Hand-over note after the visit to the novelty-toy brand

They sell prank toys through their own web shop and online marketplaces, and want an infrared remote control spider that scuttles across smooth floors and tables. About one in ten of their present crawling toys comes back, mostly broken in the post or dead after rough handling.

**What it must do**
- Work with their existing handset: 38 kHz infrared, one button for forward and one for turning. It must respond at 3 m from any side.
- Travel at 0.3 m/s or more, with all eight legs moving. Each foot should swing at least 8 mm, and neighbouring legs should be out of step.
- Turn right round inside a 300 mm circle.
- Have eyes that glow while it is switched on.

**Limits**
- Their standard carton is 180 x 120 x 50 mm inside. The toy goes in complete; customers won't assemble anything.
- 60 g at most with its cells, for the postage band.
- 4.5 V nominal from alkaline cells that the owner can buy and change. The drive is rated at 0.3 W, and a set must last half an hour of play.

**Abuse**
- A child's hand leans on its back, or on its highest point, with 30 N.
- The packed toy falls 1 m onto a hard floor and still works.
- Legs get bent down to the floor.

**Safety**
- EN 71-1 and IEC 62115. The cells may be reached only with a tool, and the fastener must not come loose and get lost.

**Business**
- 200,000 a year.
- 3 US dollars ex works, without handset. They will drop features before they pay more.

Layout, processes and suppliers are ours to propose.

The designer's answer:

## What the brief comes down to

The 60 g limit settles the cells. Three AAA cells weigh about 35 g, while three LR44 weigh 3 × 1.95 = 5.9 g. The drive draws 0.3 W / 4.5 V = 67 mA and two eye lamps add 12 mA, so half an hour takes about 40 mAh of a rated 130. Button cells give less than their rating at this drain, so that margin is needed.

The hand is the main load. Pressed on the back over the rear axle, 30 N puts 15 N on each rear wheel.

## Rolling, with legs for show

| Layout | At the brief's limits | Verdict |
|---|---|---|
| Eight walking legs | 0.3 m/s at 7.4 steps a second needs a 40 mm stride from hips packed under a narrow thorax | no |
| Two motors, one per wheel | steers both ways, but adds a motor, a gear train and a driver for a command the handset lacks | too dear |
| One motor, solid axle, caster that steers in reverse | in a 300 mm circle it turns about 59 mm off centre, so the inner tyre should travel 0.6 as far as the outer; both are forced to travel equally and skid | unreliable |
| One motor, one wheel on a ratchet | forward drives both wheels; reverse drives the right one round the left | chosen |

The cost aim decides this: a few small acetal mouldings replace a second motor. The price is that the spider turns only to the right.

## Turning about a held wheel

The right wheel is pressed on the axle. The left runs free and has eight inner ratchet teeth. A spring pawl on the axle drives them forward and clicks over them in reverse. A hook that lies on twelve outer teeth stops that wheel from rolling back. The tyres' middles are 29 mm apart. The farthest foot is 115 mm from the held wheel, so the toy sweeps a 230 mm circle.

The front needs a wheel that follows any path, so it is a trailing caster that swivels all round, with 9.4 mm of trail.

## Motor and gears

A 6 × 14 mm coreless motor gives 0.05 mN m at 16,000 rpm. Three spur stages (10:40, 12:36, 11:33) make 36:1. The axle turns at 444 rpm, and 16 mm wheels give 7.4 × π × 16 = 372 mm/s.

- **Available:** 0.7 × 36 × 0.05 = 1.26 mN m at the axle, and 6.3 stalled.
- **Needed:** rolling takes about 0.44 N × 0.1 × 8 mm = 0.35 mN m, and the legs about 0.3.
- **Blocked by a wall:** stall pushes with 6.3 / 8 = 0.79 N, more than the toy's whole 0.44 N weight, so the tyres slip first.

Module 0.3 keeps the train short. The pinions have 10, 12 and 11 teeth: on the two that run free on shafts, eight would leave 0.37 mm of wall round the 1.1 mm bore.

At the axle, the wheel load acts 4.25 mm from the middle of the case wall: 15 × 4.25 = 64 N mm, or 193 MPa in 1.5 mm steel; drawn C10C yields near 300. A 1 mm axle would see 650 MPa and bend. A hand right over the left wheel puts all 30 N on it, which makes 385 MPa: the axle must become thicker there, or of harder steel.

## Legs as four see-saws

Eight single legs would need eight pivots, and each would hang its weight on its drive. A left and a right leg moulded as one piece balance on a pin. Four such pairs rock on one 1.5 mm pin, driven by four eccentrics on a camshaft 10 mm below. The 0.9 mm throws point up and down in turn, so neighbours oppose each other. A crown gear drives this shaft from the last pinion at 7.4 turns a second.

Each pair rocks 5.2° each way. With a pair estimated at 2.6 g and a 40 mm radius of gyration, the cam force is only about 0.1 N.

The feet hang clear of the floor, 3.8 mm at the lowest on the cams alone. That rules out soft PVC: a 60 mm leg about 4 × 5 mm thick would sag some 1.4 mm under its own weight, and the rocking roughly doubles that. The play of fork, hub and journal takes another 1.5 mm, so the foot would touch. PP sags about 0.01 mm and still bends to the floor under a hand.

## Where a hand's weight goes

The floor pushes the axle up, so the gear cover holds it down. The left rear cover screw takes about 15 N, the right rear one 7 N and the front one 8 N.

The infrared receiver must see all round, so it stands through the top of the abdomen and is the highest fixed point. It rests on a 3 mm nylon spacer, the board and two ribs of the gear cover, which spare its leads.

A press there also puts 30 × 10.1 / 36 = 8.4 N on the caster. Its thin pin can't carry that alone, so the fork's plate lies 0.8 mm under the chassis and bears on it.

## Materials and processes at 200,000 a year

| Pieces | Material | Process | What it asks of the shape |
|---|---|---|---|
| Shell, chassis, gear cover, leg carrier, fork, door | ABS | injection moulding | 0.7° general draft, 3.5° where mould halves shut on each other |
| Leg pairs | PP | injection moulding | curved parting along each leg |
| Eye inserts | PC, clear | injection moulding | lenses and lamp housing in one |
| Gears, camshaft, wheels, pawl, backstop | acetal | injection moulding | dimples sink gate marks beside close running faces |
| Axle, shafts, pins | C10C steel | cold heading | steps, so no bore passes a knurl but its own |
| Tyres | natural rubber | compression moulding | stretched into a groove |
| Cell contacts | 301 spring steel | stamping, nickel plated | barbs instead of fasteners |
| Motor pad | foam | die cutting | squeezed from 1.5 to 1 mm |
| Board | FR4 | placed and reflowed | parts on one side |

Motor, switch, receiver and spacer, lamps, cells, nine 1.7 mm tapping screws, and the door's M2 screw and nut are bought.

## Wires, assembly and opening it again

Nine soldered 0.6 mm wires join everything but the receiver, which has its own leads. None crosses a moving joint. Plugs would cost more than they save.

Most pieces go into the chassis from above. The contacts and caster come from below, and the backstop's hook slides onto its shaft from the side. The shafts drop into half-round seats on the chassis, and the cover closes them. Two groups need a sideways move: the camshaft goes in 0.7 mm forward and slides back into mesh, and the motor slides 1.6 mm along its saddles. The cover then keeps both there. Next come the board, the legs on their carrier, and the shell with eyes and lamps. Cells and door are last.

The owner opens only the door. Three screws free the shell, on lamp wires long enough to lift it off.

## Check against the brief

| Target | Verdict |
|---|---|
| Two-button handset | forward and right turn provided; response to its code to be tested |
| 3 m from any side | to be tested |
| 0.3 m/s | met on fresh cells: 0.37 at the motor's rated point |
| Foot swing 8 mm, out of step | met: about 11 mm at the shortest-reaching legs, fork play deducted |
| 300 mm circle | met: 230 mm |
| Glowing eyes | met: a blue lamp behind each row of lenses |
| Carton 180 × 120 × 50 mm, complete | met: about 161 × 106 × 42 mm with legs moving |
| 60 g | met: 45 g, estimated |
| 4.5 V, 0.3 W | met: three 1.5 V alkaline cells in series, motor rated at 0.3 W |
| Half an hour | to be tested at this drain, and whether 0.3 m/s lasts as long |
| 30 N on back or highest point | axle met with the hand on the middle of the back, 193 MPa against about 300; missed with it over the left wheel, 385 MPa, until the axle is changed; shell, cover and caster to be tested |
| 1 m drop, bent legs | to be tested; a leg bent alone loads its cam with some seven times the hand's force, so the camshaft's strength must be worked out first |
| Cells behind a tool, captive fastener | met: hooked door, M2 screw held by its neck in a 1.7 mm hole |
| EN 71-1, IEC 62115 | to be tested |
| 3 dollars | not costed, so parts, moulds and assembly need quotes before release; one motor, paired legs, plain bearings and soldered wires serve it |

The trade-offs I accept, then two points that stay open:
- The gear blister clears the floor by 1.5 mm, so carpet is out.
- With all play stacked up, the front feet may come within about 0.6 mm of the floor.
- Dragged backwards under a hand, the left wheel skids against its hook. The load on hook and shaft has to be worked out, and it needs an abuse test.
- PP forks run on acetal cams. The load is light and they are greased, but wear is untested and needs a life run.

design.py (build123d, millimetres) builds the pieces and their assembly, and ends with product, the parts list, where each made piece names the folder of its shop programs. Its other words: bodies: what moves as one, the first standing still; joins: how the copies of a body hold; joints: a tree, each at 0 in the pose drawn; holds_by: the pair that keeps a setting, or hand, or load; flexible: thin and springy; stops: copies that meet at the end of a range; loops: pins that close a linkage; couples: gears, screws, belts and cables; followers: pushed along until they touch; rolls: how it runs on the floor; cables: drawn only; order: each copy with the way it comes from, and how far; show: about six seconds of the product at work; along: threaded on before the wire is fixed; bends: pressed aside as the other moves; yearly: how many are made in a year; spec: the ratings, loads, sizes and flows of such a product; turn: leaves its place by turning; drives: what moves each axis. Part 1 of 2:

FILE: design.py
"""Infrared remote control spider: one motor rolls it, turns it about its left wheel when reversed, and rocks its four pairs of legs."""

import functools
import math

from build123d import *


# ---- Shell. The head points to -y; the spider's own left is +x.
SKIRT = 6.5  # its lower edge, above the floor
WALL, DRAFT, SHUT_OFF = 1.3, 0.7, 3.5  # edges at which the halves of a mould shut on each other lean more
ABDOMEN = dict(y=32.3, wide=25.2, long=26, top=39.5, full=2.9)  # half widths and half lengths
HEAD = dict(y=-7.4, wide=8.6, long=13.9, top=33.3, full=7.5, lean=0.14)
CHEEK = dict(x=7.1, y=-13.6, wide=3.4, long=6.6, top=20.6, full=8, turn=-24, climb=0.45)
THORAX = [(-20.8, 4.4, 11), (-20, 6.8, 13), (-18.5, 9.2, 15), (-15.6, 11.2, 18.2), (-11, 12.2, 22.8), (-5, 13.5, 26.2),
          (1, 14.6, 28.7), (7, 15, 29.7), (13, 14.9, 29.9), (19, 14.5, 29.7)]  # y, half width, top
BACK_CREASE = [(4.5, 9.5), (10.3, 16), (14.2, 23), (16.2, 30), (16.3, 36), (14.2, 42.6), (9.5, 48.8), (4.5, 52.2), (0, 53.2)]
BACK_BANKS, THORAX_CREASES, THORAX_BANKS, CREASE_DEPTH = (0.5, 2), (1.2, -4.8, -9.4), (0.9, 0.9), 0.45  # each bank is a blend so wide
LEG_WINDOW, WINDOW_X = [(8.8, 23.6), (1, 23.2), (-12.5, 19.4)], (8, 17)  # y and z along its top; its ends lean outward from there
SLIT_WIDTH, SLIT_Z, SLIT_HEIGHT = 5.4, 10.7, 1
JAW_LEVEL, JAW_SEAM = 12.9, 0.15  # a ledge runs round the jaws where the mould parts
JAW = dict(x=2.3, y=-20, wide=2.5, long=5, above=5, below=1.5)
CHIN, CHIN_TOP = [(0, -21.6), (4.8, -21), (8.2, -19.5), (10.6, -17.1), (11.7, -14.6), (12.2, -12)], JAW_LEVEL - 0.1  # one round wall from window to window, at its top edge
CHIN_FOOT = [(0, -21.5), (4.6, -20.7), (7.8, -18.8), (10, -16.2), (11.1, -13.9), (11.6, -12)]  # it draws in toward the skirt
FANG_X, FANG_Y, FANG_TOE_IN = 7.6, -23, 10
FANG_ROOT = [(-14.5, 5.6, 6.4), (-18.5, 5.3, 5.8), (FANG_Y, 4.6, 4.8)]  # y, width, height
FANG = [(0, 0, 4.4, 4.6), (1.2, -0.5, 4.5, 5.2), (2.4, -1.4, 4.4, 5.4), (3.5, -2.6, 3.8, 5), (4.4, -3.7, 2.8, 3.6), (4.8, -4.2, 1.7, 2.2), (5, -4.5, 0.5, 0.6)]  # reach, droop, width, height
BROW_Y, BROW_Z, BROW_SLOPE, BROW_RING, BROW_HOLE, BROW_GROOVE = -16.6, 27.3, 60, (1.6, 1.7), (1.1, 1.2), (0.3, 0.7)  # the ringed hole in the forehead; its groove's width and depth
EYES = [(7.2, -11.6, 24.6), (7.9, -7.1, 27), (8, -2.7, 29.3)]  # x, y, top
EYE_RELIEF = [(-9, 21), (-1.1, 21), (-1.2, 27.2), (-2, 27.8), (-3.7, 27.8), (-5.2, 26.1), (-8.9, 23.6)]  # y, z; clears the feather edges behind the lenses
EYE_WIDTH, EYE_LENGTH, EYE_BASE, EYE_PLAY = 3.5, 5, 19, 0.1
LED_X, LED_Y, LED_Z, LED_D, LED_DEPTH = 7.4, 4.4, 21.6, 3, 4.4  # T-1 lamp behind each row of lenses
RECEIVER_Y, RECEIVER_TOP, RECEIVER_D, RECEIVER_PITCH = 22.4, 41.1, 5, 1.8
RECEIVER_Z, RECEIVER_SPACER = RECEIVER_TOP - 9, 3  # its flange stands on a spacer

# ---- Legs: four left-and-right pairs that rock on one pin.
LEG_PIN_Z, LEG_PIN_D, LEG_BORE, HUB_PITCH, HUB_WIDTH = 22, 1.5, 1.6, 3.6, 3.5
HUBS = [-8.4 + k * HUB_PITCH for k in range(4)]
BAR_Z, HIP_X, HIP_Z = 13.5, 9.5, 13.8
BAR_SIZE, PRONG, PRONG_DROP, PRONG_FLARE = (3.1, 3.7), 3, 4.4, 0.9  # the leg's root, and the fork that it grows from
LEGS = [  # knee, ankle and tip of each pair
    ((29.8, -25, 33), (43.8, -33, 17.3), (67.8, -47, 11.3)),
    ((31.6, -15.3, 35.3), (50.6, -19.5, 19.8), (77.6, -28.5, 13.2)),
    ((34.3, 4.7, 34.6), (50.7, 10, 18.1), (79.6, 15.7, 13)),
    ((28.6, 17.2, 35.6), (43, 27, 19), (67.2, 46, 14.4))]
# Sections from joint to joint: share of the way in x, in y and in z, then height and width.
THIGH = [(0, 0, 0, 3.8, 3.2), (0.14, 0.09, 0.1, 4.3, 3.4), (0.35, 0.3, 0.37, 5.4, 3.9), (0.55, 0.52, 0.61, 6.7, 4.5),
         (0.74, 0.73, 0.84, 7.6, 5), (0.87, 0.87, 0.95, 7.7, 5.2), (1, 1, 1, 7.6, 5.3)]
SHIN = [(0.17, 0.17, 0.1, 8.4, 5.2), (0.35, 0.35, 0.27, 8.3, 4.9), (0.6, 0.6, 0.55, 7.4, 4.5), (0.82, 0.82, 0.8, 6.3, 4),
        (0.92, 0.92, 0.91, 5.9, 4), (0.97, 0.97, 0.97, 5.5, 3.9), (1, 1, 1, 4.7, 3.4)]
FOOT = [(0, 0, 0, 4.3, 3), (0.07, 0.07, 0.31, 4.1, 3), (0.16, 0.16, 0.6, 3.7, 3), (0.3, 0.3, 0.89, 3.2, 2.9), (0.5, 0.5, 1.11, 2.6, 2.6),
        (0.72, 0.72, 1.15, 2.3, 2.3), (0.9, 0.9, 1.07, 1.9, 1.9), (0.98, 0.98, 1.01, 1.5, 1.5), (1.01, 1.01, 0.99, 0.8, 0.8)]
SECOND_THIGH = [THIGH[0], (0.14, 0.03, 0.1, 4.3, 3.3), (0.35, 0.26, 0.37, 5.4, 3.9), *THIGH[3:]]  # turns forward later, clear of the front leg's hip
REAR_THIGH = [*THIGH[:2], (0.35, 0.3, 0.36, 6, 3.9), (0.54, 0.52, 0.58, 8.3, 4.5), (0.72, 0.73, 0.81, 9.4, 5), (0.83, 0.85, 0.91, 9.2, 5.2), (0.92, 0.93, 0.97, 8.4, 5.3), (1, 1, 0.99, 7.9, 5.3)]
REAR_SHIN = [(0.11, 0.11, 0.05, 8.4, 5.3), (0.22, 0.22, 0.12, 8.9, 5.2), (0.35, 0.35, 0.23, 9, 5), (0.59, 0.59, 0.51, 8, 4.6), (0.82, 0.82, 0.8, 6.4, 4), *SHIN[-3:]]
REAR_FOOT = [(0, 0, 0, 4.3, 3), (0.07, 0.07, 0.36, 4.2, 3), (0.16, 0.16, 0.72, 3.9, 3.1), (0.3, 0.3, 1.12, 3.6, 3.1), (0.48, 0.48, 1.41, 3.2, 2.9), (0.66, 0.66, 1.48, 2.9, 2.7),
             (0.81, 0.81, 1.37, 2.6, 2.3), (0.92, 0.92, 1.19, 2.2, 1.9), (0.98, 0.98, 1.04, 1.7, 1.5), (1.01, 1.01, 0.97, 0.8, 0.7)]
LEG_FORMS = [(THIGH, SHIN, FOOT), (SECOND_THIGH, SHIN, FOOT), (THIGH, SHIN, FOOT), (REAR_THIGH, REAR_SHIN, REAR_FOOT)]
KNUCKLE, KNUCKLE_PROUD = (5.6, 3.3), 0.45  # the knob on each ankle: length and thickness
LEG_POSE = (0.8, -1.5, 0.5, -0.6)
# The cams rock the legs 5.2 degrees each way, and 6.6 with all play taken up.
CAM_Z, CAM_D, CAM_THROW, CAM_WIDTH, CAM_PLAY, JOURNAL_D, NECK_D = 12, 4.2, 0.9, 2, 0.2, 2.4, 2.2
CAM_FLAT, CAM_END_D = 0.7, 2.2  # the flat that drives the camshaft
BEARING_WALL = 1.3
FRONT_BEARING_Y, MID_BEARING_Y, REAR_BEARING_Y = HUBS[0] - 3.2, HUBS[-1] + 1.9, 20  # front faces
# The camshaft is laid in forward of its place, with the crown clear of the pinion, and slid back; the gear cover's cap then drops in front of the crown's hub and keeps it in mesh
CROWN_SLIDE, CROWN_ROOM = 0.7, 0.85  # that slide, and the room for it between the rear bearing and the hub
CAM_SHOULDER = REAR_BEARING_Y + BEARING_WALL + CROWN_ROOM
CARRIER_SCREW_X, CARRIER_SCREW_Y, CARRIER_HALF, CARRIER_BACK, CARRIER_TOP = 4.4, 8, 2.9, 10.2, LEG_PIN_Z + 3.8

# ---- Gear train, 36:1. Pinions have ten teeth or more, for a wall round their bores
MODULE, SHIFT, BACKLASH = 0.3, 0.3, 0.05
MOTOR_TEETH, FIRST_TEETH, SECOND_TEETH, AXLE_TEETH, CROWN_TEETH = 10, (40, 12), (36, 11), 33, 33
AXLE_Y, WHEEL_D, AXLE_D, POINT, LEAD_IN = 32.5, 16, 1.5, 0.15, 0.2
RIGHT_JOURNAL_D, GEAR_SEAT_D, AXLE_COLLAR, TIP_D = 1.8, 2, (3, 0.8), 1.2  # steps of the axle and the swivel pin
AXLE_Z, MOTOR_Z, MOTOR_D, MOTOR_LENGTH, MOTOR_SHAFT = WHEEL_D / 2, 18.6, 6, 14, 0.8
MOTOR_SLIDE = 1.6  # the motor is laid in so far to the right, and slid along its saddles into mesh
MOTOR_PAD, MOTOR_PAD_ROOM = (6, 4, 1.5), 1  # foam, squeezed by a third
SHAFT_D, SHAFT_FROM, FIRST_SHAFT_LENGTH, SECOND_SHAFT_LENGTH, LEG_PIN_LENGTH, FRONT_PIN_LENGTH = 1, -10, 24, 20, 17.9, 8.7
LEG_PIN_HEAD, FRONT_PIN_HEAD, SWIVEL_PIN_HEAD = (2.6, 0.6), (2, 0.4), (2.3, 0.4)  # diameter and height
GATE_ROOM = 0.8  # in front of a face that bears a gate mark
PRESS, RUN = 0.01, 0.1  # of a steel shaft: the interference under its knurl, whose crests stand 0.05 higher, and its running play


def centres(pinion, wheel):
    return MODULE * (pinion + wheel) / 2


SECOND_Y = AXLE_Y - math.sqrt(centres(SECOND_TEETH[1], AXLE_TEETH) ** 2 - (CAM_Z - AXLE_Z) ** 2)
FIRST_Y = SECOND_Y - math.sqrt(centres(FIRST_TEETH[1], SECOND_TEETH[0]) ** 2 - (MOTOR_Z - CAM_Z) ** 2)
MOTOR_Y = FIRST_Y - centres(MOTOR_TEETH, FIRST_TEETH[0])
FACE = 1.4  # tooth width
PINION_X, FIRST_X, SECOND_X, AXLE_GEAR_X = 9.1, 9, 7.3, 4.1  # each gear's outer face
PINION_LENGTH, FIRST_LENGTH, SECOND_LENGTH, AXLE_GEAR_LENGTH = 1.8, 3.3, 4.9, 4.2
CROWN_Y, CROWN_DISC, CROWN_INNER, CROWN_OUTER, CROWN_TOOTH = SECOND_Y - 2.17, 1.2, 4.8, 5.6, 0.68  # y of the tooth roots
CAM_POSE = -360 / CROWN_TEETH

# ---- Wheels. Forward, both rear wheels drive; in reverse the backstop holds the left one, and the right one backs round it.
WHEEL_X, WHEEL_WIDTH, RIM_D, FLANGE, BEAD, WEB, HUB_D, ROOT_R = 11.4, 4.7, 13.6, 2, 0.2, 1.2, 3.8, 0.4
TYRE_WIDTH, TYRE_STRETCH, TREADS = 2.2, 0.5, 24
RATCHET_TEETH, RATCHET_TIP, RATCHET_ROOT, PAWL_X, PAWL_ARM, PAWL_WRAP = 8, 5.2, 5.6, 14.4, (0.8, 0.8), 310
PAWL_HUB, PAWL_PRELOAD, HUB_CAP = 3, 0.1, 0.8  # the capped hubs of pawl and fixed wheel stop on the axle's ends
FREE_HUB = PAWL_X - WHEEL_X - 0.15
AXLE_FROM = HUB_CAP - WHEEL_X - WHEEL_WIDTH
AXLE_STEPS = [(AXLE_D, -WHEEL_X), (RIGHT_JOURNAL_D, AXLE_GEAR_X - AXLE_GEAR_LENGTH), (GEAR_SEAT_D, AXLE_GEAR_X), (AXLE_COLLAR[0], AXLE_GEAR_X + AXLE_COLLAR[1]),
              (AXLE_D, PAWL_X), (TIP_D, PAWL_X + PAWL_HUB - HUB_CAP)]  # diameter, and the x at which it ends
BACKSTOP_TEETH, BACKSTOP_TIP, BACKSTOP_AT, BACKSTOP_HUB_R, BACKSTOP_HUB, BACKSTOP_SWING = 12, 7.5, 56.5, 1.5, 2.6, 8
GUIDE_FRONT, GUIDE_BACK, GUIDE_FOOT, GUIDE_ROOF, GUIDE_PLAY = 23, 33.2, 16.8, 20.8, 0.15  # the slot in which the backstop's arm runs
FRONT_WHEEL_Y, FRONT_WHEEL_D, FRONT_WHEEL_WIDTH, LUG_WIDTH, LUG_R = -3.5, 5, 3.8, 2.4, 2
DIMPLE_D, DIMPLE_DEPTH = 1.1, 0.5  # sinks the gate mark under a face that runs close to another
DIMPLE_X, GEAR_DIMPLE_X, WHEEL_DIMPLE_X = 1.4, 1.5, HUB_D / 2  # from the axis of the front wheel, a compound gear and a rear wheel
SWIVEL_Y, SWIVEL_D, SWIVEL_BOSS_D, SWIVEL_TOP, SWIVEL_FLOAT = -12.9, 1.5, 3.4, 9.8, 0.2
FORK_TOP, FORK_PLATE, FORK_HUB_D, FORK_FOOT = 6, 1.4, 4, 3.9  # under a hand's weight the plate bears on the chassis
FORK_PLATE_TOP = FORK_TOP - 0.3  # under the hub's top, so that the plate swings clear of the chassis when the swivel cocks
FORK_INNER = FRONT_WHEEL_WIDTH / 2 + 0.2
FORK_OUTER = FORK_INNER + LUG_WIDTH
FORK_DIMPLE_Y = (SWIVEL_Y + FRONT_WHEEL_Y) / 2

# ---- Chassis and what it carries
SHEET, RIM_TOP = 1.2, 10.8
FLOOR = SKIRT + SHEET
NOSE = [(0, -20), (6.1, -18.2), (9.9, -12.9)]  # inside the chin
FLANK = [(11.4, -12.9), (14.3, 9.3), (13.2, 9.3), (13.2, 12.2)]  # closes the foot of the legs' window
BELLY = [(21.1, 22), (23.5, 32.3), (16.6, 49.4), (0, 56.6)]
CASE_X, CASE_WALL, CASE_FRONT, CASE_BACK, CASE_FLOOR, CASE_TOP, BLISTER_Z = 11.2, 1.9, 11.9, 38, 6, 25.1, 1.5
CASE_SPLIT = [(0, MOTOR_Z), (25.6, MOTOR_Z), (25.9, CAM_Z), (29.7, CAM_Z), (29.9, AXLE_Z), (60, AXLE_Z)]  # through all the shafts
SADDLE_X = 4.3
COVER_LOW = MOTOR_Z + MOTOR_D / 2 + MOTOR_PAD_ROOM + SHEET  # the gear cover's top over the motor
COVER_SCREW_X, COVER_SINK = 7.1, 1  # the front screw stands clear of the crown's way in, and is sunk under the board's solder joints
COVER_SCREWS = [(-COVER_SCREW_X, 21.8, CASE_TOP - COVER_SINK), (-COVER_SCREW_X, 36.6, CASE_TOP), (COVER_SCREW_X, 36.6, CASE_TOP)]  # x, y and the boss's top
SHELL_SCREWS, SHELL_SEAT = [(0, -16.6), (16.6, 21), (-16.6, 21)], 9.4
BOSS_D, PILOT, CLEARANCE, SCREW_D, SCREW_LENGTH = 3.6, 1.35, 1.9, 1.7, 5
CELL_D, CELL_HEIGHT, CELLS = 11.6, 5.4, 3  # LR44 to IEC 60086
BAY_WIDTH, BAY_X, BAY_END_WALL = 12.1, 9.3, 1.7
NAIL_NOTCH, MARK_SIZE, MARK_LINE, MARK_HEIGHT = (7, 3, 7.5), 3, 0.8, 0.3  # width, depth and height of the notch; the poles' signs
BAY_Y, CELL_Z, BAY_TOP = CASE_BACK + SHEET + BAY_WIDTH / 2, SKIRT + 0.1 + CELL_D / 2, SKIRT + BAY_WIDTH + SHEET
DOOR, DOOR_Y, DOOR_LAND, DOOR_SLIDE, HOOK_X, HOOK_Y, HOOK_WIDTH = 1.8, BAY_Y + 0.5, 1, 1.3, -15.7, BAY_Y - 0.8, 4
# The captive screw backs out 3.5 on its neck: 2.1 free it from the nut, and 3.3 let the door slide off its hook.
DOOR_SCREW_X, DOOR_SCREW_D, DOOR_SCREW_LENGTH, DOOR_SCREW_NECK, DOOR_SCREW_HOLE = 15.2, 2, 7, (1.5, 4.5), 2.3  # the neck's diameter and length
NUT_Z, NUT_FLATS, NUT_HEIGHT, NUT_BOSS_D = 9.6, 4, 1.6, 6.6  # M2 to ISO 4032
STRIP, STRIP_WIDTH, STRIP_BEND, SOLDER_HOLE, SOLDER_Z = 0.2, 4.2, 0.8, 0.8, 2.7  # cell contacts
CONTACT_FLATS, CONTACT_BENDS, CONTACT_PRELOAD = (11, 0.25, 5.5, 2), (90, 78, 65), 12  # from the shoulders on; the leaf is formed so many degrees more open
CONTACT_TAB, CONTACT_WING, CONTACT_BARB = (2.9, 4.2), 2.7, 3.05  # the tab's width and length; half widths over wings and barbs
GROOVE_X, CONTACT_GROOVE, GROOVE_DRAFT = 11.5, (0.5, 6), 0.5  # the back of the contact's groove, and its size at the mouth
SWITCH_X, SWITCH_Y, SWITCH_SIZE, SWITCH_TRAVEL, SWITCH_PITCH, KNOB = -19.7, 32.3, (3.7, 8.6, 3.6), 2, 2.5, 2  # SS-12D00
BOARD_Y, BOARD_Z, BOARD_SIZE, BOARD_CORNER, BOARD_SCREW_Y = 28.1, RECEIVER_Z - RECEIVER_SPACER - 1, (20, 19, 1), 1, 31
PAD_X, PAD_HOLE, LEAD_HOLE = 8.6, 0.7, 0.8
WIRE_PADS = {"D2": (-PAD_X, (24, 22.2)), "D1": (PAD_X, (24, 22.2)), "J2": (-PAD_X, (26.8, 28.6)), "J1": (-PAD_X, (33, 31.2))}  # x, and y of pins 1 and 2


# ---- Forms that several pieces use

def slab(x0, x1, y0, y1, z0, z1, draft=DRAFT):
    """A block with its sizes at z0, whose sides lean in toward z1."""
    lean, up = abs(z1 - z0) * math.tan(math.radians(draft)), z1 > z0
    plane = Plane((x0, y1 if up else y0, z0), (1, 0, 0), (0, -1 if up else 1, 0))
    return Solid.make_wedge(x1 - x0, abs(z1 - z0), y1 - y0, lean, lean, x1 - x0 - lean, y1 - y0 - lean, plane)


def post(x, y, d, z0, z1, draft=DRAFT):
    """An upright boss or hole with its diameter at z0, which narrows toward z1."""
    plane, high = Plane((x, y, z0), z_dir=(0, 0, z1 - z0)), abs(z1 - z0)
    return Solid.make_cone(d / 2, d / 2 - high * math.tan(math.radians(draft)), high, plane) if draft else Solid.make_cylinder(d / 2, high, plane)


def rod(start, end, d):
    way = Vector(end) - Vector(start)
    return Solid.make_cylinder(d / 2, way.length, Plane(start, z_dir=way))


def across(points, half):
    """A side outline (y, z) drawn out to both sides."""
    return Solid.extrude(Face(Wire.make_polygon([(-half, y, z) for y, z in points])), (2 * half, 0, 0))


def fore_and_aft(points, y0, y1):
    """A front outline (x, z) drawn out from y0 to y1."""
    return Solid.extrude(Face(Wire.make_polygon([(x, y0, z) for x, z in points])), (0, y1 - y0, 0))


def bevel(x, y, z, size):
    """Takes the fore-and-aft edge off a rest whose top is at z; with a negative size, off one that hangs down to z."""
    return fore_and_aft([(x - size, z), (x + size, z), (x, z - size)], y - 2, y + 2)


def both_sides(shape):
    return [shape, shape.mirror(Plane.YZ)]


def stretched(edges, x, y, seam=97):
    """A profile turned about z and stretched in x and y."""
    turned = Solid.revolve(Face(Wire(edges)), 360, Axis.Z).rotate(Axis.Z, seam)
    return turned.transform_geometry(Matrix([[x, 0, 0, 0], [0, y, 0, 0], [0, 0, 1, 0], [0, 0, 0, 1]]))


def dome(y, wide, long, top, full, x=0, turn=0, lean=0, climb=0, inset=0):
    """A dome on an oval skirt; full says how square its shoulder is, lean how it slopes back, climb how it rises along y."""
    high, sections = top - inset - SKIRT, []
    rise = [math.sin(k * math.pi / 20) ** (2 / full) for k in (*range(1, 10), 9.75)]
    for h in ((-5 - inset) / high, rise[0] / 4, rise[0] * 2 / 3, *rise):
        size = 2 * math.sqrt(1 - max(h, 0) ** full) * (1 - 0.03 * h * high / wide)
        sections.append(oval(Plane((0, lean * h * high, h * high), (1, 0, 0), (0, -climb, 1)), size * (wide - inset), size * (long - inset) * math.hypot(1, climb)))
    return Location((x, y, SKIRT), (0, 0, turn)) * Solid.make_loft(sections)


def arch(y, wide, top, base):
    """One section of the thorax: drafted sides and round shoulders."""
    turns = [k * math.pi / 400 for k in range(200)]
    side = Wire.make_polygon([(wide, y, base), *((wide * math.cos(t) ** (2 / 3), y, SKIRT + (top - SKIRT) * math.sin(t) ** (2 / 7)) for t in turns), (0, y, top)], close=False)
    half = [(p.X * (1 - 0.025 * (p.Z - SKIRT) / wide), y, p.Z) for p in (side @ (k / 9) for k in range(10))]
    points = half + [(-x, y, z) for x, y, z in half[-2::-1]]
    return Wire([Edge.make_spline(points, parameters=list(range(len(points)))), Edge.make_line(points[-1], points[0])])


def thorax(inset=0):
    sections = []
    for k, (y, wide, top) in enumerate(THORAX):
        before, after = THORAX[max(k - 1, 0)], THORAX[min(k + 1, len(THORAX) - 1)]
        run, out, up = (b - a for a, b in zip(before, after))
        slant = math.hypot(run, out)
        sections.append(arch(y + inset * out / slant, wide - inset * run / slant, top - inset * min(math.hypot(run, up) / run, 1.3), 3 - inset))
    return Solid.make_loft(sections)


def oval(plane, wide, high, full=2):
    ways = [(math.sin(k * math.pi / 8), -math.cos(k * math.pi / 8)) for k in range(16)]
    points = [plane.from_local_coords(Vector(wide * u, high * v) / 2 / (abs(u) ** full + abs(v) ** full) ** (1 / full)) for u, v in ways]
    return Wire([Edge.make_spline(points, periodic=True, parameters=list(range(17)))])


def crease(body, rays, banks):
    """What a crease takes from a body. It runs through the places where the rays leave the body, and a blend rises from it to either side."""
    spots = [body.faces().sort_by(SortBy.AREA)[-1].find_intersection_points(ray)[-1] for ray in rays]
    path, sections = Edge.make_spline([at for at, _ in spots], parameters=list(range(len(spots)))), []
    for at, normal in spots:
        side = normal.cross(path % at)
        left, right = (Edge.make_three_point_arc((0, -CREASE_DEPTH), (wide / 2, -CREASE_DEPTH / 3), (wide, 0.05)) for wide in (-banks[0], banks[1]))
        sections.append(Plane(at, side, side.cross(normal)) * Wire([left, right, *Wire.make_polygon([right @ 1, (banks[1], 1), (-banks[0], 1), left @ 1], close=False).edges()]))
    return Solid.make_loft(sections)


def lenses(play=0):
    """The three eyes of the left side, as bullets that stand on the insert's base."""
    bullets, r = [], EYE_LENGTH / 2 + play
    for x, y, top in EYES:
        high, foot = top - EYE_LENGTH / 2, EYE_BASE - (5 if play else 0)
        base = r + (high - foot) * math.tan(math.radians(SHUT_OFF)) * EYE_LENGTH / EYE_WIDTH
        edges = [Edge.make_line((base, 0, foot), (r, 0, high)), Edge.make_three_point_arc((r, 0, high), (r * 0.7, 0, high + r * 0.7), (0, 0, high + r)),
                 *Wire.make_polygon([(0, 0, high + r), (0, 0, foot), (base, 0, foot)], close=False).edges()]
        bullets.append(Pos(x, y) * stretched(edges, (EYE_WIDTH / 2 + play) / r, 1, seam=180))
    return bullets[0].fuse(*bullets[1:])


def teeth(count, shift):
    """The outline of an involute spur gear of 20 degrees, with a tooth on +x."""
    pitch, angle = MODULE * count / 2, math.radians(20)
    base, root, tip = pitch * math.cos(angle), pitch - MODULE * (1.25 - shift), pitch + MODULE * (1 + shift)
    involute = lambda a: math.tan(a) - a
    half = lambda r: (MODULE * (math.pi / 2 + 2 * shift * math.tan(angle)) - BACKLASH / 2) / (2 * pitch) + involute(angle) - involute(math.acos(min(base / r, 1)))
    at, low, step, edges = lambda r, a: (r * math.cos(a), r * math.sin(a)), max(base, root), 2 * math.pi / count, []
    for a in (k * step for k in range(count)):
        for side in (-1, 1):
            edges.append(Edge.make_three_point_arc(*(at(r, a + side * half(r)) for r in (low, (low + tip) / 2, tip))))
            if low > root:
                edges.append(Edge.make_line(at(root, a + side * half(low)), at(low, a + side * half(low))))
        edges += [Edge.make_line(at(tip, a - half(tip)), at(tip, a + half(tip))), Edge.make_line(at(root, a + half(low)), at(root, a + step - half(low)))]
    return Face(Wire(edges))


def bore(d, z0, z1, lead=0.15):
    """A hole along z with a lead-in at z0."""
    step = math.copysign(lead, z1 - z0)
    return Solid.revolve(Face(Wire.make_polygon([(0, 0, z0), (d / 2 + lead, 0, z0), (d / 2, 0, z0 + step), (d / 2, 0, z1), (0, 0, z1)])), 360, Axis.Z)


def dimple(x, y, z, way=-1):
    """The pocket round a gate, sunk into a face at z: downward, or with way = 1 upward."""
    return post(x, y, DIMPLE_D, z, z + way * DIMPLE_DEPTH, 10)


def pin_hole(d, y0, y1, z=0):
    """A hole for the leg pin, with a lead-in at its front."""
    return Plane((0, 0, z), (1, 0, 0), (0, 1, 0)) * bore(d, y0, y1, LEAD_IN)


# ---- Shell and eyes

def brow(radii, front, back):
    """An oval along y on the forehead, between two sloping faces that lie so far behind the ring's."""
    face = Plane((0, BROW_Y, BROW_Z)).rotated((BROW_SLOPE, 0, 0))
    with BuildPart() as plug:
        with BuildSketch(Plane.XZ.offset(-BROW_Y)):
            with Locations((0, BROW_Z)):
                Ellipse(*radii)
        extrude(amount=5, both=True)
        split(bisect_by=face.offset(-front), keep=Keep.BOTTOM)
        split(bisect_by=face.offset(-back), keep=Keep.TOP)
    return plug.part


def chin_section(half, z, inset=0):
    """The chin's curve from the right window to the left one, closed behind."""
    line = Edge.make_spline([(-x, y, z) for x, y in half[:0:-1]] + [(x, y, z) for x, y in half])
    curve = Edge.make_spline([line @ (k / 12) + (line % (k / 12)).rotate(Axis.Z, 90) * inset for k in range(13)], parameters=list(range(13)))
    return Wire([curve, Edge.make_line(curve @ 1, curve @ 0)])


def chin_room(top):
    """Inside the chin, up to that height."""
    return Solid.make_loft([chin_section(CHIN_FOOT, z, WALL - 0.1 + (z - SKIRT) * math.tan(math.radians(DRAFT))) for z in (0, top)], ruled=True)


def before_windows(top):
    """All that lies in front of the legs' windows, up to that height."""
    return slab(-20, 20, -30, CHIN[-1][1] - 0.3, top, -5, 0)


def leg_window():
    """The left one, open downward."""
    (inner, outer), lean = WINDOW_X, math.tan(math.radians(SHUT_OFF))
    (back, high), *_, (front, low) = LEG_WINDOW
    side = across([(front - low * lean, 0), (back + high * lean, 0), *LEG_WINDOW], 2 * outer)
    return side.intersect(fore_and_aft([(inner, -1), (outer + 30 * lean, -1), (outer, 29), (inner, 29)], front - 5, back + 5)).solid()


def slit(reach=3):
    """Through the chin, under the jaws."""
    return slab(-SLIT_WIDTH / 2, SLIT_WIDTH / 2, CHIN[0][1] - reach, CHIN[0][1] + 2, SLIT_Z, SLIT_Z + SLIT_HEIGHT, 0)


@functools.cache
def shell_skin():
    """The outside of the shell, as one solid."""
    r, above, below = JAW["wide"], JAW["above"], JAW["below"]
    egg = [Edge.make_ellipse(r + JAW_SEAM, below, Plane.XZ, 270, 360), Edge.make_line((r + JAW_SEAM, 0), (r, 0)), Edge.make_ellipse(r, above, Plane.XZ, 0, 90),
           Edge.make_line((0, 0, above), (0, 0, -below))]
    jaw = Pos(JAW["x"], JAW["y"], JAW_LEVEL) * stretched(egg, 1, JAW["long"] / r)
    root = Solid.make_loft([oval(Plane((FANG_X, y, JAW_LEVEL), (1, 0, 0), (0, -1, 0)), wide, high) for y, wide, high in FANG_ROOT])
    fang = Solid.make_loft([oval(Plane((FANG_X + droop * math.tan(math.radians(FANG_TOE_IN)), FANG_Y - reach, JAW_LEVEL + droop), (1, 0, 0), (0, -1, 0)), wide, high)
                            for reach, droop, wide, high in FANG])
    chin = Solid.make_loft([chin_section(CHIN_FOOT, SKIRT - 0.1), chin_section(CHIN, CHIN_TOP)], ruled=True)
    abdomen, waist = dome(**ABDOMEN), thorax()
    line = Edge.make_spline(BACK_CREASE + [(-x, y) for x, y in BACK_CREASE[-2::-1]])
    back_crease = crease(abdomen, [Axis(line @ (k / 24), (0, 0, 1)) for k in range(25)], BACK_BANKS)
    segment_creases = [crease(waist, [Axis((0, y, JAW_LEVEL), Vector(0, 0, 1).rotate(Axis.Y, a)) for a in range(-66, 67, 6)], THORAX_BANKS) for y in THORAX_CREASES]
    ring, ring_groove = brow(BROW_RING, 0, 1.2), brow([r + BROW_GROOVE[0] for r in BROW_RING], -1, BROW_GROOVE[1])
    with BuildPart() as cheek:
        add(dome(**CHEEK))
        split(bisect_by=Plane.XY.offset(JAW_LEVEL - 1), keep=Keep.TOP)
    with BuildPart() as skin:
        add(waist.cut(*segment_creases).cut(before_windows(CHIN_TOP - 0.5)))
        add(abdomen.cut(post(0, RECEIVER_Y, RECEIVER_D + 0.3, 33, 40, 0)).cut(back_crease))
        add(dome(**HEAD).cut(ring_groove, before_windows(SLIT_Z)))
        for form in (chin, *both_sides(cheek.part), *both_sides(root), *both_sides(fang), *both_sides(jaw), ring):
            add(form)
        add(slab(-40, 40, -40, 70, SKIRT, -10, 0), mode=Mode.SUBTRACT)
        with BuildSketch(Plane.XZ.offset(-BROW_Y - 3.5)):
            with Locations((0, BROW_Z)):
                Ellipse(*BROW_HOLE)
        extrude(amount=6, mode=Mode.SUBTRACT)
    return skin.part


@functools.cache
def shell_room(eye_play=EYE_PLAY):
    """The room inside the shell and its openings, less the screw bosses and ribs."""
    with BuildPart() as room:
        inside_chin = chin_room(HEAD["top"] + 1)
        waist, head = thorax(WALL).cut(before_windows(HEAD["top"]).cut(inside_chin)), dome(**HEAD, inset=WALL).cut(before_windows(SLIT_Z))
        for form in (waist, dome(**ABDOMEN, inset=WALL), head, inside_chin.intersect(before_windows(SLIT_Z + SLIT_HEIGHT)).solid()):
            add(form)
        for x, y in SHELL_SCREWS:
            add(post(x, y, BOSS_D + 0.2, SHELL_SEAT, 34, -DRAFT).cut(post(x, y, PILOT, SHELL_SEAT, SHELL_SEAT + 5.5)), mode=Mode.SUBTRACT)
        # ribs that hold down the leg carrier's front, the switch's ends and the door's nut
        add(slab(-2, 2, FRONT_BEARING_Y + 0.2, FRONT_BEARING_Y + 1.3, CARRIER_TOP + 0.15, 34, -DRAFT), mode=Mode.SUBTRACT)
        for y in (SWITCH_Y - 3.8, SWITCH_Y + 3.8):
            add(slab(-26, SWITCH_X, y - 0.5, y + 0.5, FLOOR + SWITCH_SIZE[2] + 0.1, 34, -DRAFT), mode=Mode.SUBTRACT)
        for y in (BAY_Y - 1.7, BAY_Y + 1.7):
            add(slab(DOOR_SCREW_X - 1, 26, y - 0.5, y + 0.5, NUT_Z + NUT_HEIGHT + 0.1, 36, -DRAFT), mode=Mode.SUBTRACT)
        add(both_sides(leg_window()))
        for form in (*both_sides(lenses(eye_play)), *both_sides(across(EYE_RELIEF, 1.1).moved(Pos(X=6.6)))):
            add(form)
    return room.part


def make_shell():
    with BuildPart() as shell:
        add(shell_skin())
        add(shell_room(), mode=Mode.SUBTRACT)
        add(slit(), mode=Mode.SUBTRACT)
    return shell.part


def make_left_eyes():
    half = LED_D / 2 + 1.1
    with BuildPart() as eyes:
        with BuildSketch(Plane.XZ.offset(-LED_Y)):  # the lamp's housing
            with Locations((LED_X, LED_Z)):
                Circle(half)
                Rectangle(2 * half, LED_Z - EYE_BASE, align=(Align.CENTER, Align.MAX))
        extrude(amount=5.6)
        add(slab(0, 15, -5, LED_Y, EYE_BASE, 30), mode=Mode.INTERSECT)
        add(slab(LED_X - half, LED_X, EYES[0][1] + 1, 0, EYE_BASE, EYE_BASE + SHEET, 0))
        add(lenses())
        add(rod((LED_X, LED_Y - LED_DEPTH, LED_Z), (LED_X, LED_Y, LED_Z), LED_D + 0.1), mode=Mode.SUBTRACT)
    return eyes.part


def make_right_eyes():
    with BuildPart() as eyes:
        add(make_left_eyes())
        mirror(about=Plane.YZ, mode=Mode.REPLACE)
    return eyes.part


# ---- Legs and what rocks them

def leg_sections(pair):
    """Thigh with shin, and foot, of the pair's left leg: x, y, z, width and height, measured from the pin's middle in the hub."""
    hip, knee, ankle, tip = (Vector(p) - Vector(0, HUBS[pair], LEG_PIN_Z) for p in ((HIP_X, HUBS[pair], HIP_Z), *LEGS[pair]))

    def between(start, end, rows):
        way = end - start
        skew = lambda share: math.hypot(1, way.Y / way.X * (min(3 * share, 1) if start is hip else 1))
        return [(start.X + way.X * x, start.Y + way.Y * y, start.Z + way.Z * z, wide * skew(x), high) for x, y, z, high, wide in rows]

    bar = [(x, 0, BAR_Z - LEG_PIN_Z, *BAR_SIZE) for x in (2.8, 4.6, 6.3)]
    thigh, shin, foot = LEG_FORMS[pair]
    return bar + between(hip, knee, thigh) + between(knee, ankle, shin), between(ankle, tip, foot)


def knuckle(pair):
    """The knob that lies on the lower end of the left shin."""
    upper, _, lower = (Vector(x, y, z + high / 2) for x, y, z, _, high in leg_sections(pair)[0][-4:-1])
    along, half, r = (lower - upper).normalized(), KNUCKLE[0] / 2, KNUCKLE[1] / 2
    with BuildPart() as knob:
        with BuildSketch(Plane.XZ):
            Ellipse(half, r)
            split(bisect_by=Plane.XZ, keep=Keep.TOP)
        revolve(axis=Axis.X)
    return Plane(upper * 0.3 + lower * 0.7, along, along.cross(Vector(0, 0, 1)).cross(along)).offset(KNUCKLE_PROUD - r) * knob.part


def make_leg_pair(pair):
    bar, slot, half = BAR_Z - LEG_PIN_Z, CAM_D + CAM_PLAY, HUB_WIDTH / 2
    flank, foot = slot / 2 + PRONG, bar - PRONG_DROP
    with BuildPart() as leg:
        for rows in leg_sections(pair):
            add(Solid.make_loft([oval(Plane((x, y, z), (0, 1, 0), (1, 0, 0)), wide, high, 2.3) for x, y, z, wide, high in rows]))
        add(knuckle(pair))
    with BuildPart() as legs:
        with BuildSketch(Plane.XZ):  # hub, with a fork whose flared mouth finds the cam
            side = [(flank - 0.2, foot), (flank, bar), (flank - 0.2, bar + 2.4), (1.9, 0.7)]
            Polygon(*side, *((-x, z) for x, z in side[::-1]), align=None)
            Circle(2.1)
            with Locations((0, foot)):
                SlotCenterToCenter(2 * (PRONG_DROP - 0.2), slot, rotation=90, mode=Mode.SUBTRACT)
                Trapezoid(slot + 2 * PRONG_FLARE, 2, 50, align=(Align.CENTER, Align.MIN), mode=Mode.SUBTRACT)
        extrude(amount=half + 1, both=True)
        add(slab(-6, 6, -half, half, bar, 3, 0.5).fuse(slab(-6, 6, -half, half, bar, foot - 1, 0.5)), mode=Mode.INTERSECT)
        add(pin_hole(LEG_BORE, -half, half), mode=Mode.SUBTRACT)
        add(both_sides(leg.part))
    return legs.part


def make_leg_pair_1():
    return make_leg_pair(0)


def make_leg_pair_2():
    return make_leg_pair(1)


def make_leg_pair_3():
    return make_leg_pair(2)


def make_leg_pair_4():
    return make_leg_pair(3)


def carrier_bridge():
    """The block from which the bridge is hollowed; its open sides lean in."""
    top = CARRIER_HALF - (CARRIER_TOP - CAM_Z) * math.tan(math.radians(SHUT_OFF))
    front = fore_and_aft([(-CARRIER_HALF, CAM_Z), (CARRIER_HALF, CAM_Z), (top, CARRIER_TOP), (-top, CARRIER_TOP)], FRONT_BEARING_Y - 1, CARRIER_BACK)
    return slab(-5, 5, FRONT_BEARING_Y, MID_BEARING_Y + BEARING_WALL, CAM_Z, CARRIER_TOP).intersect(front).solid()


def make_leg_carrier():
    """A bridge that holds the leg pin and caps the camshaft's two front bearings"""
    front, back = FRONT_BEARING_Y, MID_BEARING_Y + BEARING_WALL
    with BuildPart() as carrier:
        add(carrier_bridge())
        add(slab(-5, 5, front + BEARING_WALL, MID_BEARING_Y, CARRIER_TOP - SHEET, CAM_Z, -DRAFT), mode=Mode.SUBTRACT)
        with BuildSketch(Plane.XY.offset(CAM_Z)):  # foot, with a clearance for the shaft under its hump
            with Locations((0, MID_BEARING_Y + 0.3)):
                RectangleRounded(2 * CARRIER_SCREW_X + 4.2, CARRIER_BACK - 0.3 - MID_BEARING_Y, 1.5, align=(Align.CENTER, Align.MIN))
            with Locations((CARRIER_SCREW_X, CARRIER_SCREW_Y), (-CARRIER_SCREW_X, CARRIER_SCREW_Y)):
                Circle(CLEARANCE / 2, mode=Mode.SUBTRACT)
        extrude(amount=SHEET)
        add(slab(-2.5, 2.5, back - 0.5, CARRIER_BACK, CAM_Z, CAM_Z + 2.6, 0))
        add([rod((0, front - 1, CAM_Z), (0, CARRIER_BACK + 1, CAM_Z), JOURNAL_D + 0.2), pin_hole(LEG_PIN_D - PRESS, front + 0.1, back, LEG_PIN_Z)], mode=Mode.SUBTRACT)
    return carrier.part


def d_section(d):
    with BuildSketch() as section:
        Circle(d / 2)
        with Locations((0, (CAM_END_D - d) / 2 - CAM_FLAT)):
            Rectangle(d, d, align=(Align.CENTER, Align.MAX), mode=Mode.SUBTRACT)
    return section.sketch


def make_camshaft():
    """Along z, which lies along the body; the eccentrics point up and down in turn"""
    with BuildPart() as shaft:
        add(post(0, 0, JOURNAL_D, FRONT_BEARING_Y - 0.4, HUBS[0] - HUB_WIDTH / 2 - 0.15, 0))
        add(post(0, 0, NECK_D, HUBS[0] - HUB_WIDTH, MID_BEARING_Y, 0))
        add([post(0, -CAM_THROW * (-1) ** k, CAM_D, y - CAM_WIDTH / 2, y + CAM_WIDTH / 2, 0) for k, y in enumerate(HUBS)])
        add(post(0, 0, JOURNAL_D, MID_BEARING_Y, CAM_SHOULDER, 0))
        add([post(0, 0, CAM_D, y, y + 1, 0) for y in (CARRIER_BACK + 0.15, REAR_BEARING_Y - 1.15)])  # thrust collars
        extrude(Pos(Z=CAM_SHOULDER) * d_section(CAM_END_D), CROWN_Y - 0.2 - CAM_SHOULDER)
        chamfer(shaft.edges().group_by(Axis.Z)[-1], 0.2)
    return shaft.part


def make_crown_gear():
    hub = CAM_SHOULDER - CROWN_Y
    flank = lambda r, root, tip: Wire.make_polygon([(r, -root / 2, 0), (r, root / 2, 0), (r, tip / 2, CROWN_TOOTH), (r, -tip / 2, CROWN_TOOTH)])
    tooth = Solid.make_loft([flank(CROWN_INNER, 0.46, 0.16), flank(CROWN_OUTER, 0.66, 0.1)], ruled=True)
    with BuildPart() as crown:
        add([post(0, 0, 2 * CROWN_OUTER + 0.1, -CROWN_DISC, 0, 0), post(0, 0, 4.2, hub, -CROWN_DISC, 0)])
        with PolarLocations(0, CROWN_TEETH, start_angle=180 / CROWN_TEETH):
            add(tooth)
        extrude(d_section(CAM_END_D - PRESS), hub, mode=Mode.SUBTRACT)
    return crown.part


# ---- Gears and wheels; each lies along z, with its flat face at z = 0

def make_motor_pinion():
    with BuildPart() as pinion:
        extrude(teeth(MOTOR_TEETH, SHIFT), PINION_LENGTH, dir=(0, 0, -1))
        add(bore(MOTOR_SHAFT - PRESS, -PINION_LENGTH, 0, 0.05), mode=Mode.SUBTRACT)
    return pinion.part


def compound_gear(counts, length):
    with BuildPart() as gear:
        extrude(teeth(counts[0], -SHIFT), FACE, dir=(0, 0, -1))
        extrude(teeth(counts[1], SHIFT), length, dir=(0, 0, -1))
        add(bore(SHAFT_D + RUN, 0, -length), mode=Mode.SUBTRACT)
        add(dimple(GEAR_DIMPLE_X, 0, 0), mode=Mode.SUBTRACT)
    return gear.part


def make_first_gear():
    return compound_gear(FIRST_TEETH, FIRST_LENGTH)


def make_second_gear():
    return compound_gear(SECOND_TEETH, SECOND_LENGTH)


def make_axle_gear():
    with BuildPart() as gear:
        extrude(teeth(AXLE_TEETH, -SHIFT), FACE, dir=(0, 0, -1))
        add(post(0, 0, HUB_D, -FACE, -AXLE_GEAR_LENGTH))
        fillet(gear.edges().filter_by(GeomType.CIRCLE).filter_by(lambda edge: edge.is_closed).sort_by(Axis.Z)[-1], ROOT_R)
        add(bore(GEAR_SEAT_D - PRESS, 0, -AXLE_GEAR_LENGTH, LEAD_IN), mode=Mode.SUBTRACT)
    return gear.part


def pin_profile(steps, head=None, point=POINT):
    """Radius and height round a pointed steel pin that stands on z = 0; each step is a diameter and the height at which it ends, and a head (diameter, height) lies below."""
    r, (last, length) = steps[0][0] / 2, steps[-1]
    foot = [(0, -head[1]), (head[0] / 2 - POINT, -head[1]), (head[0] / 2, POINT - head[1]), (head[0] / 2, 0), (r, 0)] if head else [(0, 0), (r - POINT, 0), (r, POINT)]
    shoulders = [(d / 2, end) for (before, end), (after, _) in zip(steps, steps[1:]) for d in (before, after)]
    return [*foot, *shoulders, (last / 2, length - point), (last / 2 - point, length), (0, length)]


AXLE_PROFILE = pin_profile([(d, x - AXLE_FROM) for d, x in AXLE_STEPS])
FIRST_SHAFT_PROFILE, SECOND_SHAFT_PROFILE = (pin_profile([(SHAFT_D, length)]) for length in (FIRST_SHAFT_LENGTH, SECOND_SHAFT_LENGTH))
SWIVEL_PIN_PROFILE = pin_profile([(d, SWIVEL_TOP + SWIVEL_FLOAT - z) for d, z in ((SWIVEL_D, FORK_TOP), (TIP_D, FORK_FOOT))], SWIVEL_PIN_HEAD)
LEG_PIN_PROFILE = pin_profile([(LEG_PIN_D, LEG_PIN_LENGTH)], LEG_PIN_HEAD, 0.45)
FRONT_PIN_PROFILE = pin_profile([(SHAFT_D, FRONT_PIN_LENGTH)], FRONT_PIN_HEAD)


def pin(profile):
    with BuildPart() as part:
        with BuildSketch(Plane.XZ):
            Polygon(*profile, align=None)
        revolve(axis=Axis.Z)
    return part.part


def make_axle():
    """Knurled under the fixed wheel, the gear and the pawl, and stepped so that no bore meets a knurl but its own; the gear stops on the collar"""
    return pin(AXLE_PROFILE)


def make_first_shaft():
    """Stands out of the gear case on the left to carry the backstop"""
    return pin(FIRST_SHAFT_PROFILE)


def make_second_shaft():
    return pin(SECOND_SHAFT_PROFILE)


def make_swivel_pin():
    """Its knurled tip is thin enough to pass the bearing, and the fork grips it"""
    return pin(SWIVEL_PIN_PROFILE)


def make_leg_pin():
    """Knurled under its head; a long point finds the hubs"""
    return pin(LEG_PIN_PROFILE)


def make_front_wheel_pin():
    """Knurled under its head"""
    return pin(FRONT_PIN_PROFILE)


def wheel_blank(hub_length, hole, cap=0):
    """Hub, web and rim; a bead keeps the tyre on."""
    with BuildPart() as blank:
        with BuildSketch(Plane.XZ) as section:
            rim, seat = RIM_D / 2, FLANGE + TYRE_WIDTH
            Polygon((0, 0), (rim, 0), (rim, seat), (rim + BEAD, seat + 0.15), (rim + BEAD, seat + 0.3), (rim - 0.1, WHEEL_WIDTH), (RATCHET_ROOT, WHEEL_WIDTH),
                    (RATCHET_ROOT, WEB), (HUB_D / 2, WEB), (HUB_D / 2, hub_length), (0, hub_length), align=None)
            fillet(section.vertices().filter_by_position(Axis.Y, WEB - 0.01, WEB + 0.01), ROOT_R)
        revolve(axis=Axis.Z)
        add(bore(hole, 0, hub_length - cap, 0.3), mode=Mode.SUBTRACT)
        add(dimple(WHEEL_DIMPLE_X, 0, 0, 1), mode=Mode.SUBTRACT)
    return blank.part


def make_fixed_wheel():
    with BuildPart() as wheel:
        add(wheel_blank(WHEEL_WIDTH, AXLE_D - PRESS, HUB_CAP))
        with BuildSketch():
            Circle(RIM_D / 2 + 0.5)
            Circle(RIM_D / 2 - 0.5, mode=Mode.SUBTRACT)
        extrude(amount=FLANGE)
    return wheel.part


def polar(r, degrees):
    return r * math.cos(math.radians(degrees)), r * math.sin(math.radians(degrees))


def make_ratchet_wheel():
    """Runs free on the axle. The pawl drives it forward by its inner teeth; the backstop catches its outer ones"""
    with BuildPart() as wheel:
        add(wheel_blank(FREE_HUB, AXLE_D + RUN))
        with BuildSketch(Plane.XY.offset(WEB)):
            with PolarLocations(0, RATCHET_TEETH):
                Polygon((RATCHET_TIP, 0), polar(RATCHET_TIP, 4), polar((RATCHET_TIP + RATCHET_ROOT) / 2, 20), polar(RATCHET_ROOT + 0.1, 38),
                        polar(RATCHET_ROOT + 0.5, 19), (RATCHET_ROOT + 0.2, 0), align=None)
        extrude(amount=WHEEL_WIDTH - WEB)
        with BuildSketch():
            with PolarLocations(0, BACKSTOP_TEETH):
                Polygon((RIM_D / 2 - 0.3, 0), (BACKSTOP_TIP, 0), polar(BACKSTOP_TIP, 3), polar(RIM_D / 2 - 0.02, 23), align=None)
        extrude(amount=FLANGE)
    return wheel.part

def make_backstop():
    """A hook that lies on the left wheel by its own weight, guided by a long hub and the gear cover's slot; the teeth draw it in, and lift it going forward"""
    wheel, root = Vector(AXLE_Y - FIRST_Y, AXLE_Z - MOTOR_Z), RIM_D / 2 + 0.02
    hook = [(8.3, 90), (8.2, BACKSTOP_AT + 6), (7.8, BACKSTOP_AT), (root, BACKSTOP_AT), (root, BACKSTOP_AT - 3), (8.6, BACKSTOP_AT - 14), (11, BACKSTOP_AT - 6),
            (11.6, 85)]  # radius and angle about the axle
    with BuildPart() as backstop:
        with BuildSketch():
            Polygon((0, -1.2), *(wheel + polar(*corner) for corner in hook), (0, BACKSTOP_HUB_R - 0.05), align=None)
        extrude(amount=SHEET)
        add(post(0, 0, 2 * BACKSTOP_HUB_R, 0, BACKSTOP_HUB, 0))
        add(bore(SHAFT_D + RUN, 0, BACKSTOP_HUB), mode=Mode.SUBTRACT)
    return backstop.part


def make_clutch_pawl():
    """A long, soft spring arm whose tooth is drawn into the floor of a gap; in reverse each ramp lifts it 0.4 mm more"""
    outer, end = RATCHET_TIP - 0.45, -0.5
    inner, start, tooth = outer - PAWL_ARM[0], end - PAWL_WRAP, RATCHET_ROOT + PAWL_PRELOAD
    with BuildPart() as pawl:
        with BuildSketch():
            with BuildLine():
                CenterArc((0, 0), inner, start, PAWL_WRAP)
                CenterArc((0, 0), outer, start, PAWL_WRAP - 25)
                Polyline(polar(inner, end), polar(tooth, end), polar(tooth, end - 4), polar(outer, end - 25))
                Line(polar(inner, start), polar(outer, start))
            make_face()
            with Locations(polar((outer - 0.1) / 2, start + 5)):
                Rectangle(outer - 0.1, SHEET, rotation=start + 5)
        extrude(amount=PAWL_ARM[1])
        add(post(0, 0, HUB_D, 0, PAWL_HUB, 0))
        add(bore(TIP_D - PRESS, 0, PAWL_HUB - HUB_CAP, 0.3), mode=Mode.SUBTRACT)
    return pawl.part


def make_tyre():
    with BuildPart() as tyre:
        with BuildSketch(Plane.XY.offset(FLANGE)):
            Circle(WHEEL_D / 2)
            Circle((RIM_D - TYRE_STRETCH) / 2, mode=Mode.SUBTRACT)
            with PolarLocations(WHEEL_D / 2 + 0.15, TREADS, start_angle=180 / TREADS):
                Circle(0.4, mode=Mode.SUBTRACT)
        extrude(amount=TYRE_WIDTH)
    return tyre.part


def make_fork():
    """A caster that swivels all round."""
    under, back = FORK_PLATE_TOP - FORK_PLATE, FRONT_WHEEL_Y + LUG_R + 0.4
    with BuildPart() as fork:
        with BuildSketch(Plane.YZ):
            with Locations((FRONT_WHEEL_Y, FRONT_WHEEL_D / 2)):
                Circle(LUG_R)
                Trapezoid(2 * LUG_R, under - FRONT_WHEEL_D / 2, 93, align=(Align.CENTER, Align.MIN))
        extrude(amount=FORK_OUTER, both=True)
        add(both_sides(slab(FORK_INNER, FORK_OUTER, -10, 5, under, 0)), mode=Mode.INTERSECT)
        with BuildSketch(Plane.XY.offset(under)):  # the arm, notched over the wheel
            side = [(FORK_HUB_D / 2 - 0.15, SWIVEL_Y - 0.7), (FORK_OUTER, back - 6), (FORK_OUTER, back)]
            Polygon(*side, *((-x, y) for x, y in side[::-1]), align=None)
            with Locations((0, FRONT_WHEEL_Y)):
                Rectangle(2 * FORK_INNER, FRONT_WHEEL_D, mode=Mode.SUBTRACT)
        extrude(amount=FORK_PLATE)
        add(post(0, SWIVEL_Y, FORK_HUB_D, FORK_TOP, FORK_FOOT, 0))
        add(Pos(Y=SWIVEL_Y) * bore(TIP_D - PRESS, FORK_TOP, FORK_FOOT, 0.1), mode=Mode.SUBTRACT)
        add(rod((-FORK_OUTER, FRONT_WHEEL_Y, FRONT_WHEEL_D / 2), (FORK_OUTER, FRONT_WHEEL_Y, FRONT_WHEEL_D / 2), SHAFT_D - PRESS), mode=Mode.SUBTRACT)
        add(dimple(0, FORK_DIMPLE_Y, FORK_PLATE_TOP), mode=Mode.SUBTRACT)
    return fork.part


def make_front_wheel():
    with BuildPart() as wheel:
        Cylinder(FRONT_WHEEL_D / 2, FRONT_WHEEL_WIDTH)
        fillet(wheel.edges().filter_by(GeomType.CIRCLE), 0.8)
        add(bore(SHAFT_D + RUN, FRONT_WHEEL_WIDTH / 2, -FRONT_WHEEL_WIDTH / 2), mode=Mode.SUBTRACT)
        add(dimple(DIMPLE_X, 0, FRONT_WHEEL_WIDTH / 2), mode=Mode.SUBTRACT)
    return wheel.part


# ---- Chassis, covers and contacts

def chassis_outline():
    with BuildSketch() as outline:
        with BuildLine():
            front = TangentArc(NOSE[:2], tangent=(1, 0))
            TangentArc(NOSE[1:], tangent=front % 1)
            Polyline(NOSE[-1], *FLANK)
            ThreePointArc(FLANK[-1], *BELLY[:2])
            ThreePointArc(*BELLY[1:])
            mirror(about=Plane.YZ)
        make_face()
    return outline.sketch


def over_split():
    return across([*CASE_SPLIT, (CASE_SPLIT[-1][0], 40), (CASE_SPLIT[0][0], 40)], 20)


def drive_seats():
    """Half of each lies in the chassis and half in the gear cover; the last is a pocket for the gate mark on the motor's pinion."""
    end = SHAFT_FROM - 0.12
    return [rod((end, FIRST_Y, MOTOR_Z), (CASE_X + 0.5, FIRST_Y, MOTOR_Z), SHAFT_D), rod((end, SECOND_Y, CAM_Z), (-end, SECOND_Y, CAM_Z), SHAFT_D),
            *(rod((0, AXLE_Y, AXLE_Z), (x, AXLE_Y, AXLE_Z), d + RUN) for x, d in ((12, AXLE_D), (-12, RIGHT_JOURNAL_D))),
            rod((-MOTOR_LENGTH / 2, MOTOR_Y, MOTOR_Z), (MOTOR_LENGTH / 2, MOTOR_Y, MOTOR_Z), MOTOR_D + 0.04),
            rod((0, FRONT_BEARING_Y - 1, CAM_Z), (0, CAM_SHOULDER + 0.5, CAM_Z), JOURNAL_D + 0.2),
            rod((0, MOTOR_Y, MOTOR_Z), (PINION_X + GATE_ROOM, MOTOR_Y, MOTOR_Z), 3)]


def seat_mouths():
    """Lead-ins of the shafts' seats in the chassis."""
    def mouth(y, z, d, x0, x1):
        outline = [(y - d / 2 - LEAD_IN, z), (y + d / 2 + LEAD_IN, z), (y + d / 2 - LEAD_IN, z - 0.35), (y - d / 2 + LEAD_IN, z - 0.35)]
        return Pos(X=(x0 + x1) / 2) * across(outline, (x1 - x0) / 2)

    end = SHAFT_FROM - 0.12
    return [mouth(FIRST_Y, MOTOR_Z, SHAFT_D, end, 12), mouth(SECOND_Y, CAM_Z, SHAFT_D, end, -end),
            mouth(AXLE_Y, AXLE_Z, AXLE_D + RUN, 0, 12), mouth(AXLE_Y, AXLE_Z, RIGHT_JOURNAL_D + RUN, -12, 0)]


def bay(grow=0):
    """The cells' room, or with grow its walls; the roof is rounded toward the tail, where a notch lets a nail behind the cells."""
    half, end = BAY_WIDTH / 2 + grow, BAY_X + (BAY_END_WALL if grow else 0)
    wide, deep, high = NAIL_NOTCH
    with BuildPart() as room:
        add(slab(-end - 0.2, end + 0.2, BAY_Y - half - 0.1, BAY_Y + half + 0.1, SKIRT, BAY_TOP - SHEET + grow))
        fillet(room.edges().filter_by(Axis.X).group_by(Axis.Z)[-1].sort_by(Axis.Y)[-1], 4 + grow)
        if not grow:
            fillet(room.edges().filter_by(Axis.X).group_by(Axis.Z)[-1].sort_by(Axis.Y)[0], SHEET / 2)
        add(slab(-wide / 2 - grow, wide / 2 + grow, BAY_Y, BAY_Y + half + deep, SKIRT, SKIRT + high + grow))
    return room.part


def contact_pocket():
    """In the bay's left end: room for the leaf, a groove for the wings, and a window in the roof for the tab."""
    (thick, wide), roof = CONTACT_GROOVE, BAY_TOP - SHEET
    leaf, tab = STRIP_WIDTH / 2 + 0.2, CONTACT_TAB[0] / 2 + 0.15
    return slab(GROOVE_X - thick, GROOVE_X, BAY_Y - wide / 2, BAY_Y + wide / 2, SKIRT, roof, GROOVE_DRAFT).fuse(
        slab(BAY_X - 1, GROOVE_X, BAY_Y - leaf, BAY_Y + leaf, SKIRT, roof, GROOVE_DRAFT), slab(GROOVE_X - 1.4, GROOVE_X, BAY_Y - tab, BAY_Y + tab, SKIRT, BAY_TOP, GROOVE_DRAFT))


def pole_signs(x, y, z):
    """Plus and minus, raised on a face that looks down, each toward its end of the bay."""
    with BuildPart() as signs:
        with BuildSketch(Plane.XY.offset(z)):
            with Locations((-x, y), (x, y)):
                Rectangle(MARK_SIZE, MARK_LINE)
            with Locations((-x, y)):
                Rectangle(MARK_LINE, MARK_SIZE)
        extrude(amount=-MARK_HEIGHT)
    return signs.part


def door_screw_way():
    """A slot in which the backed-out screw slides with the door, and above it the hole to the nut."""
    with BuildPart() as way:
        with BuildSketch(Plane.XY.offset(SKIRT)):
            with Locations((DOOR_SCREW_X + DOOR_SLIDE / 2, BAY_Y)):
                SlotCenterToCenter(DOOR_SLIDE, DOOR_SCREW_HOLE + 0.1)
        extrude(amount=NUT_Z - SHEET - SKIRT)
        add(post(DOOR_SCREW_X, BAY_Y, DOOR_SCREW_HOLE, SKIRT, NUT_Z, 0))
    return way.part


def rooted(*forms):
    """Walls and bosses, each with a fillet round its foot on the chassis's floor."""
    floor, standing = slab(-40, 40, -40, 70, FLOOR, 0, 0), []
    for form in forms:
        both = floor.fuse(form)
        foot = both.faces().filter_by(Plane.XY).filter_by_position(Axis.Z, FLOOR - 0.01, FLOOR + 0.01)[0].inner_wires()[0]
        standing += [form, both.fillet(SHEET / 2, foot.edges()).cut(floor)]
    return standing


def chassis_sumps():
    """The gear case's floor and the blister under the axle gear."""
    inner, reach = CASE_X - CASE_WALL, MODULE * (AXLE_TEETH / 2 + 1) + 0.3
    tub = slab(-inner + 0.1, inner - 0.1, REAR_BEARING_Y + BEARING_WALL, CASE_BACK - 0.1, FLOOR, CASE_FLOOR, 0)
    return [tub.fillet(SHEET / 2, tub.edges().group_by(Axis.Z)[0]),
            rod((AXLE_GEAR_X - FACE - 0.7, AXLE_Y, AXLE_Z), (AXLE_GEAR_X + 0.7, AXLE_Y, AXLE_Z), 2 * reach - 0.2).intersect(slab(AXLE_GEAR_X - FACE - 0.6, AXLE_GEAR_X + 0.6, 20, 45, CASE_FLOOR, 0, 2)).solid(),
            slab(AXLE_GEAR_X - AXLE_GEAR_LENGTH - 0.4, AXLE_GEAR_X, AXLE_Y - 1.6, AXLE_Y + 1.6, CASE_FLOOR, CASE_FLOOR - 0.25, 0)]


def chassis_recesses():
    """What is sunk into the underside: the bay with its contacts' pockets, the counterbores, and the door screw's way."""
    return [bay().fuse(*both_sides(contact_pocket())), *(post(x, y, BOSS_D, SKIRT, SHELL_SEAT - SHEET) for x, y in SHELL_SCREWS), door_screw_way()]
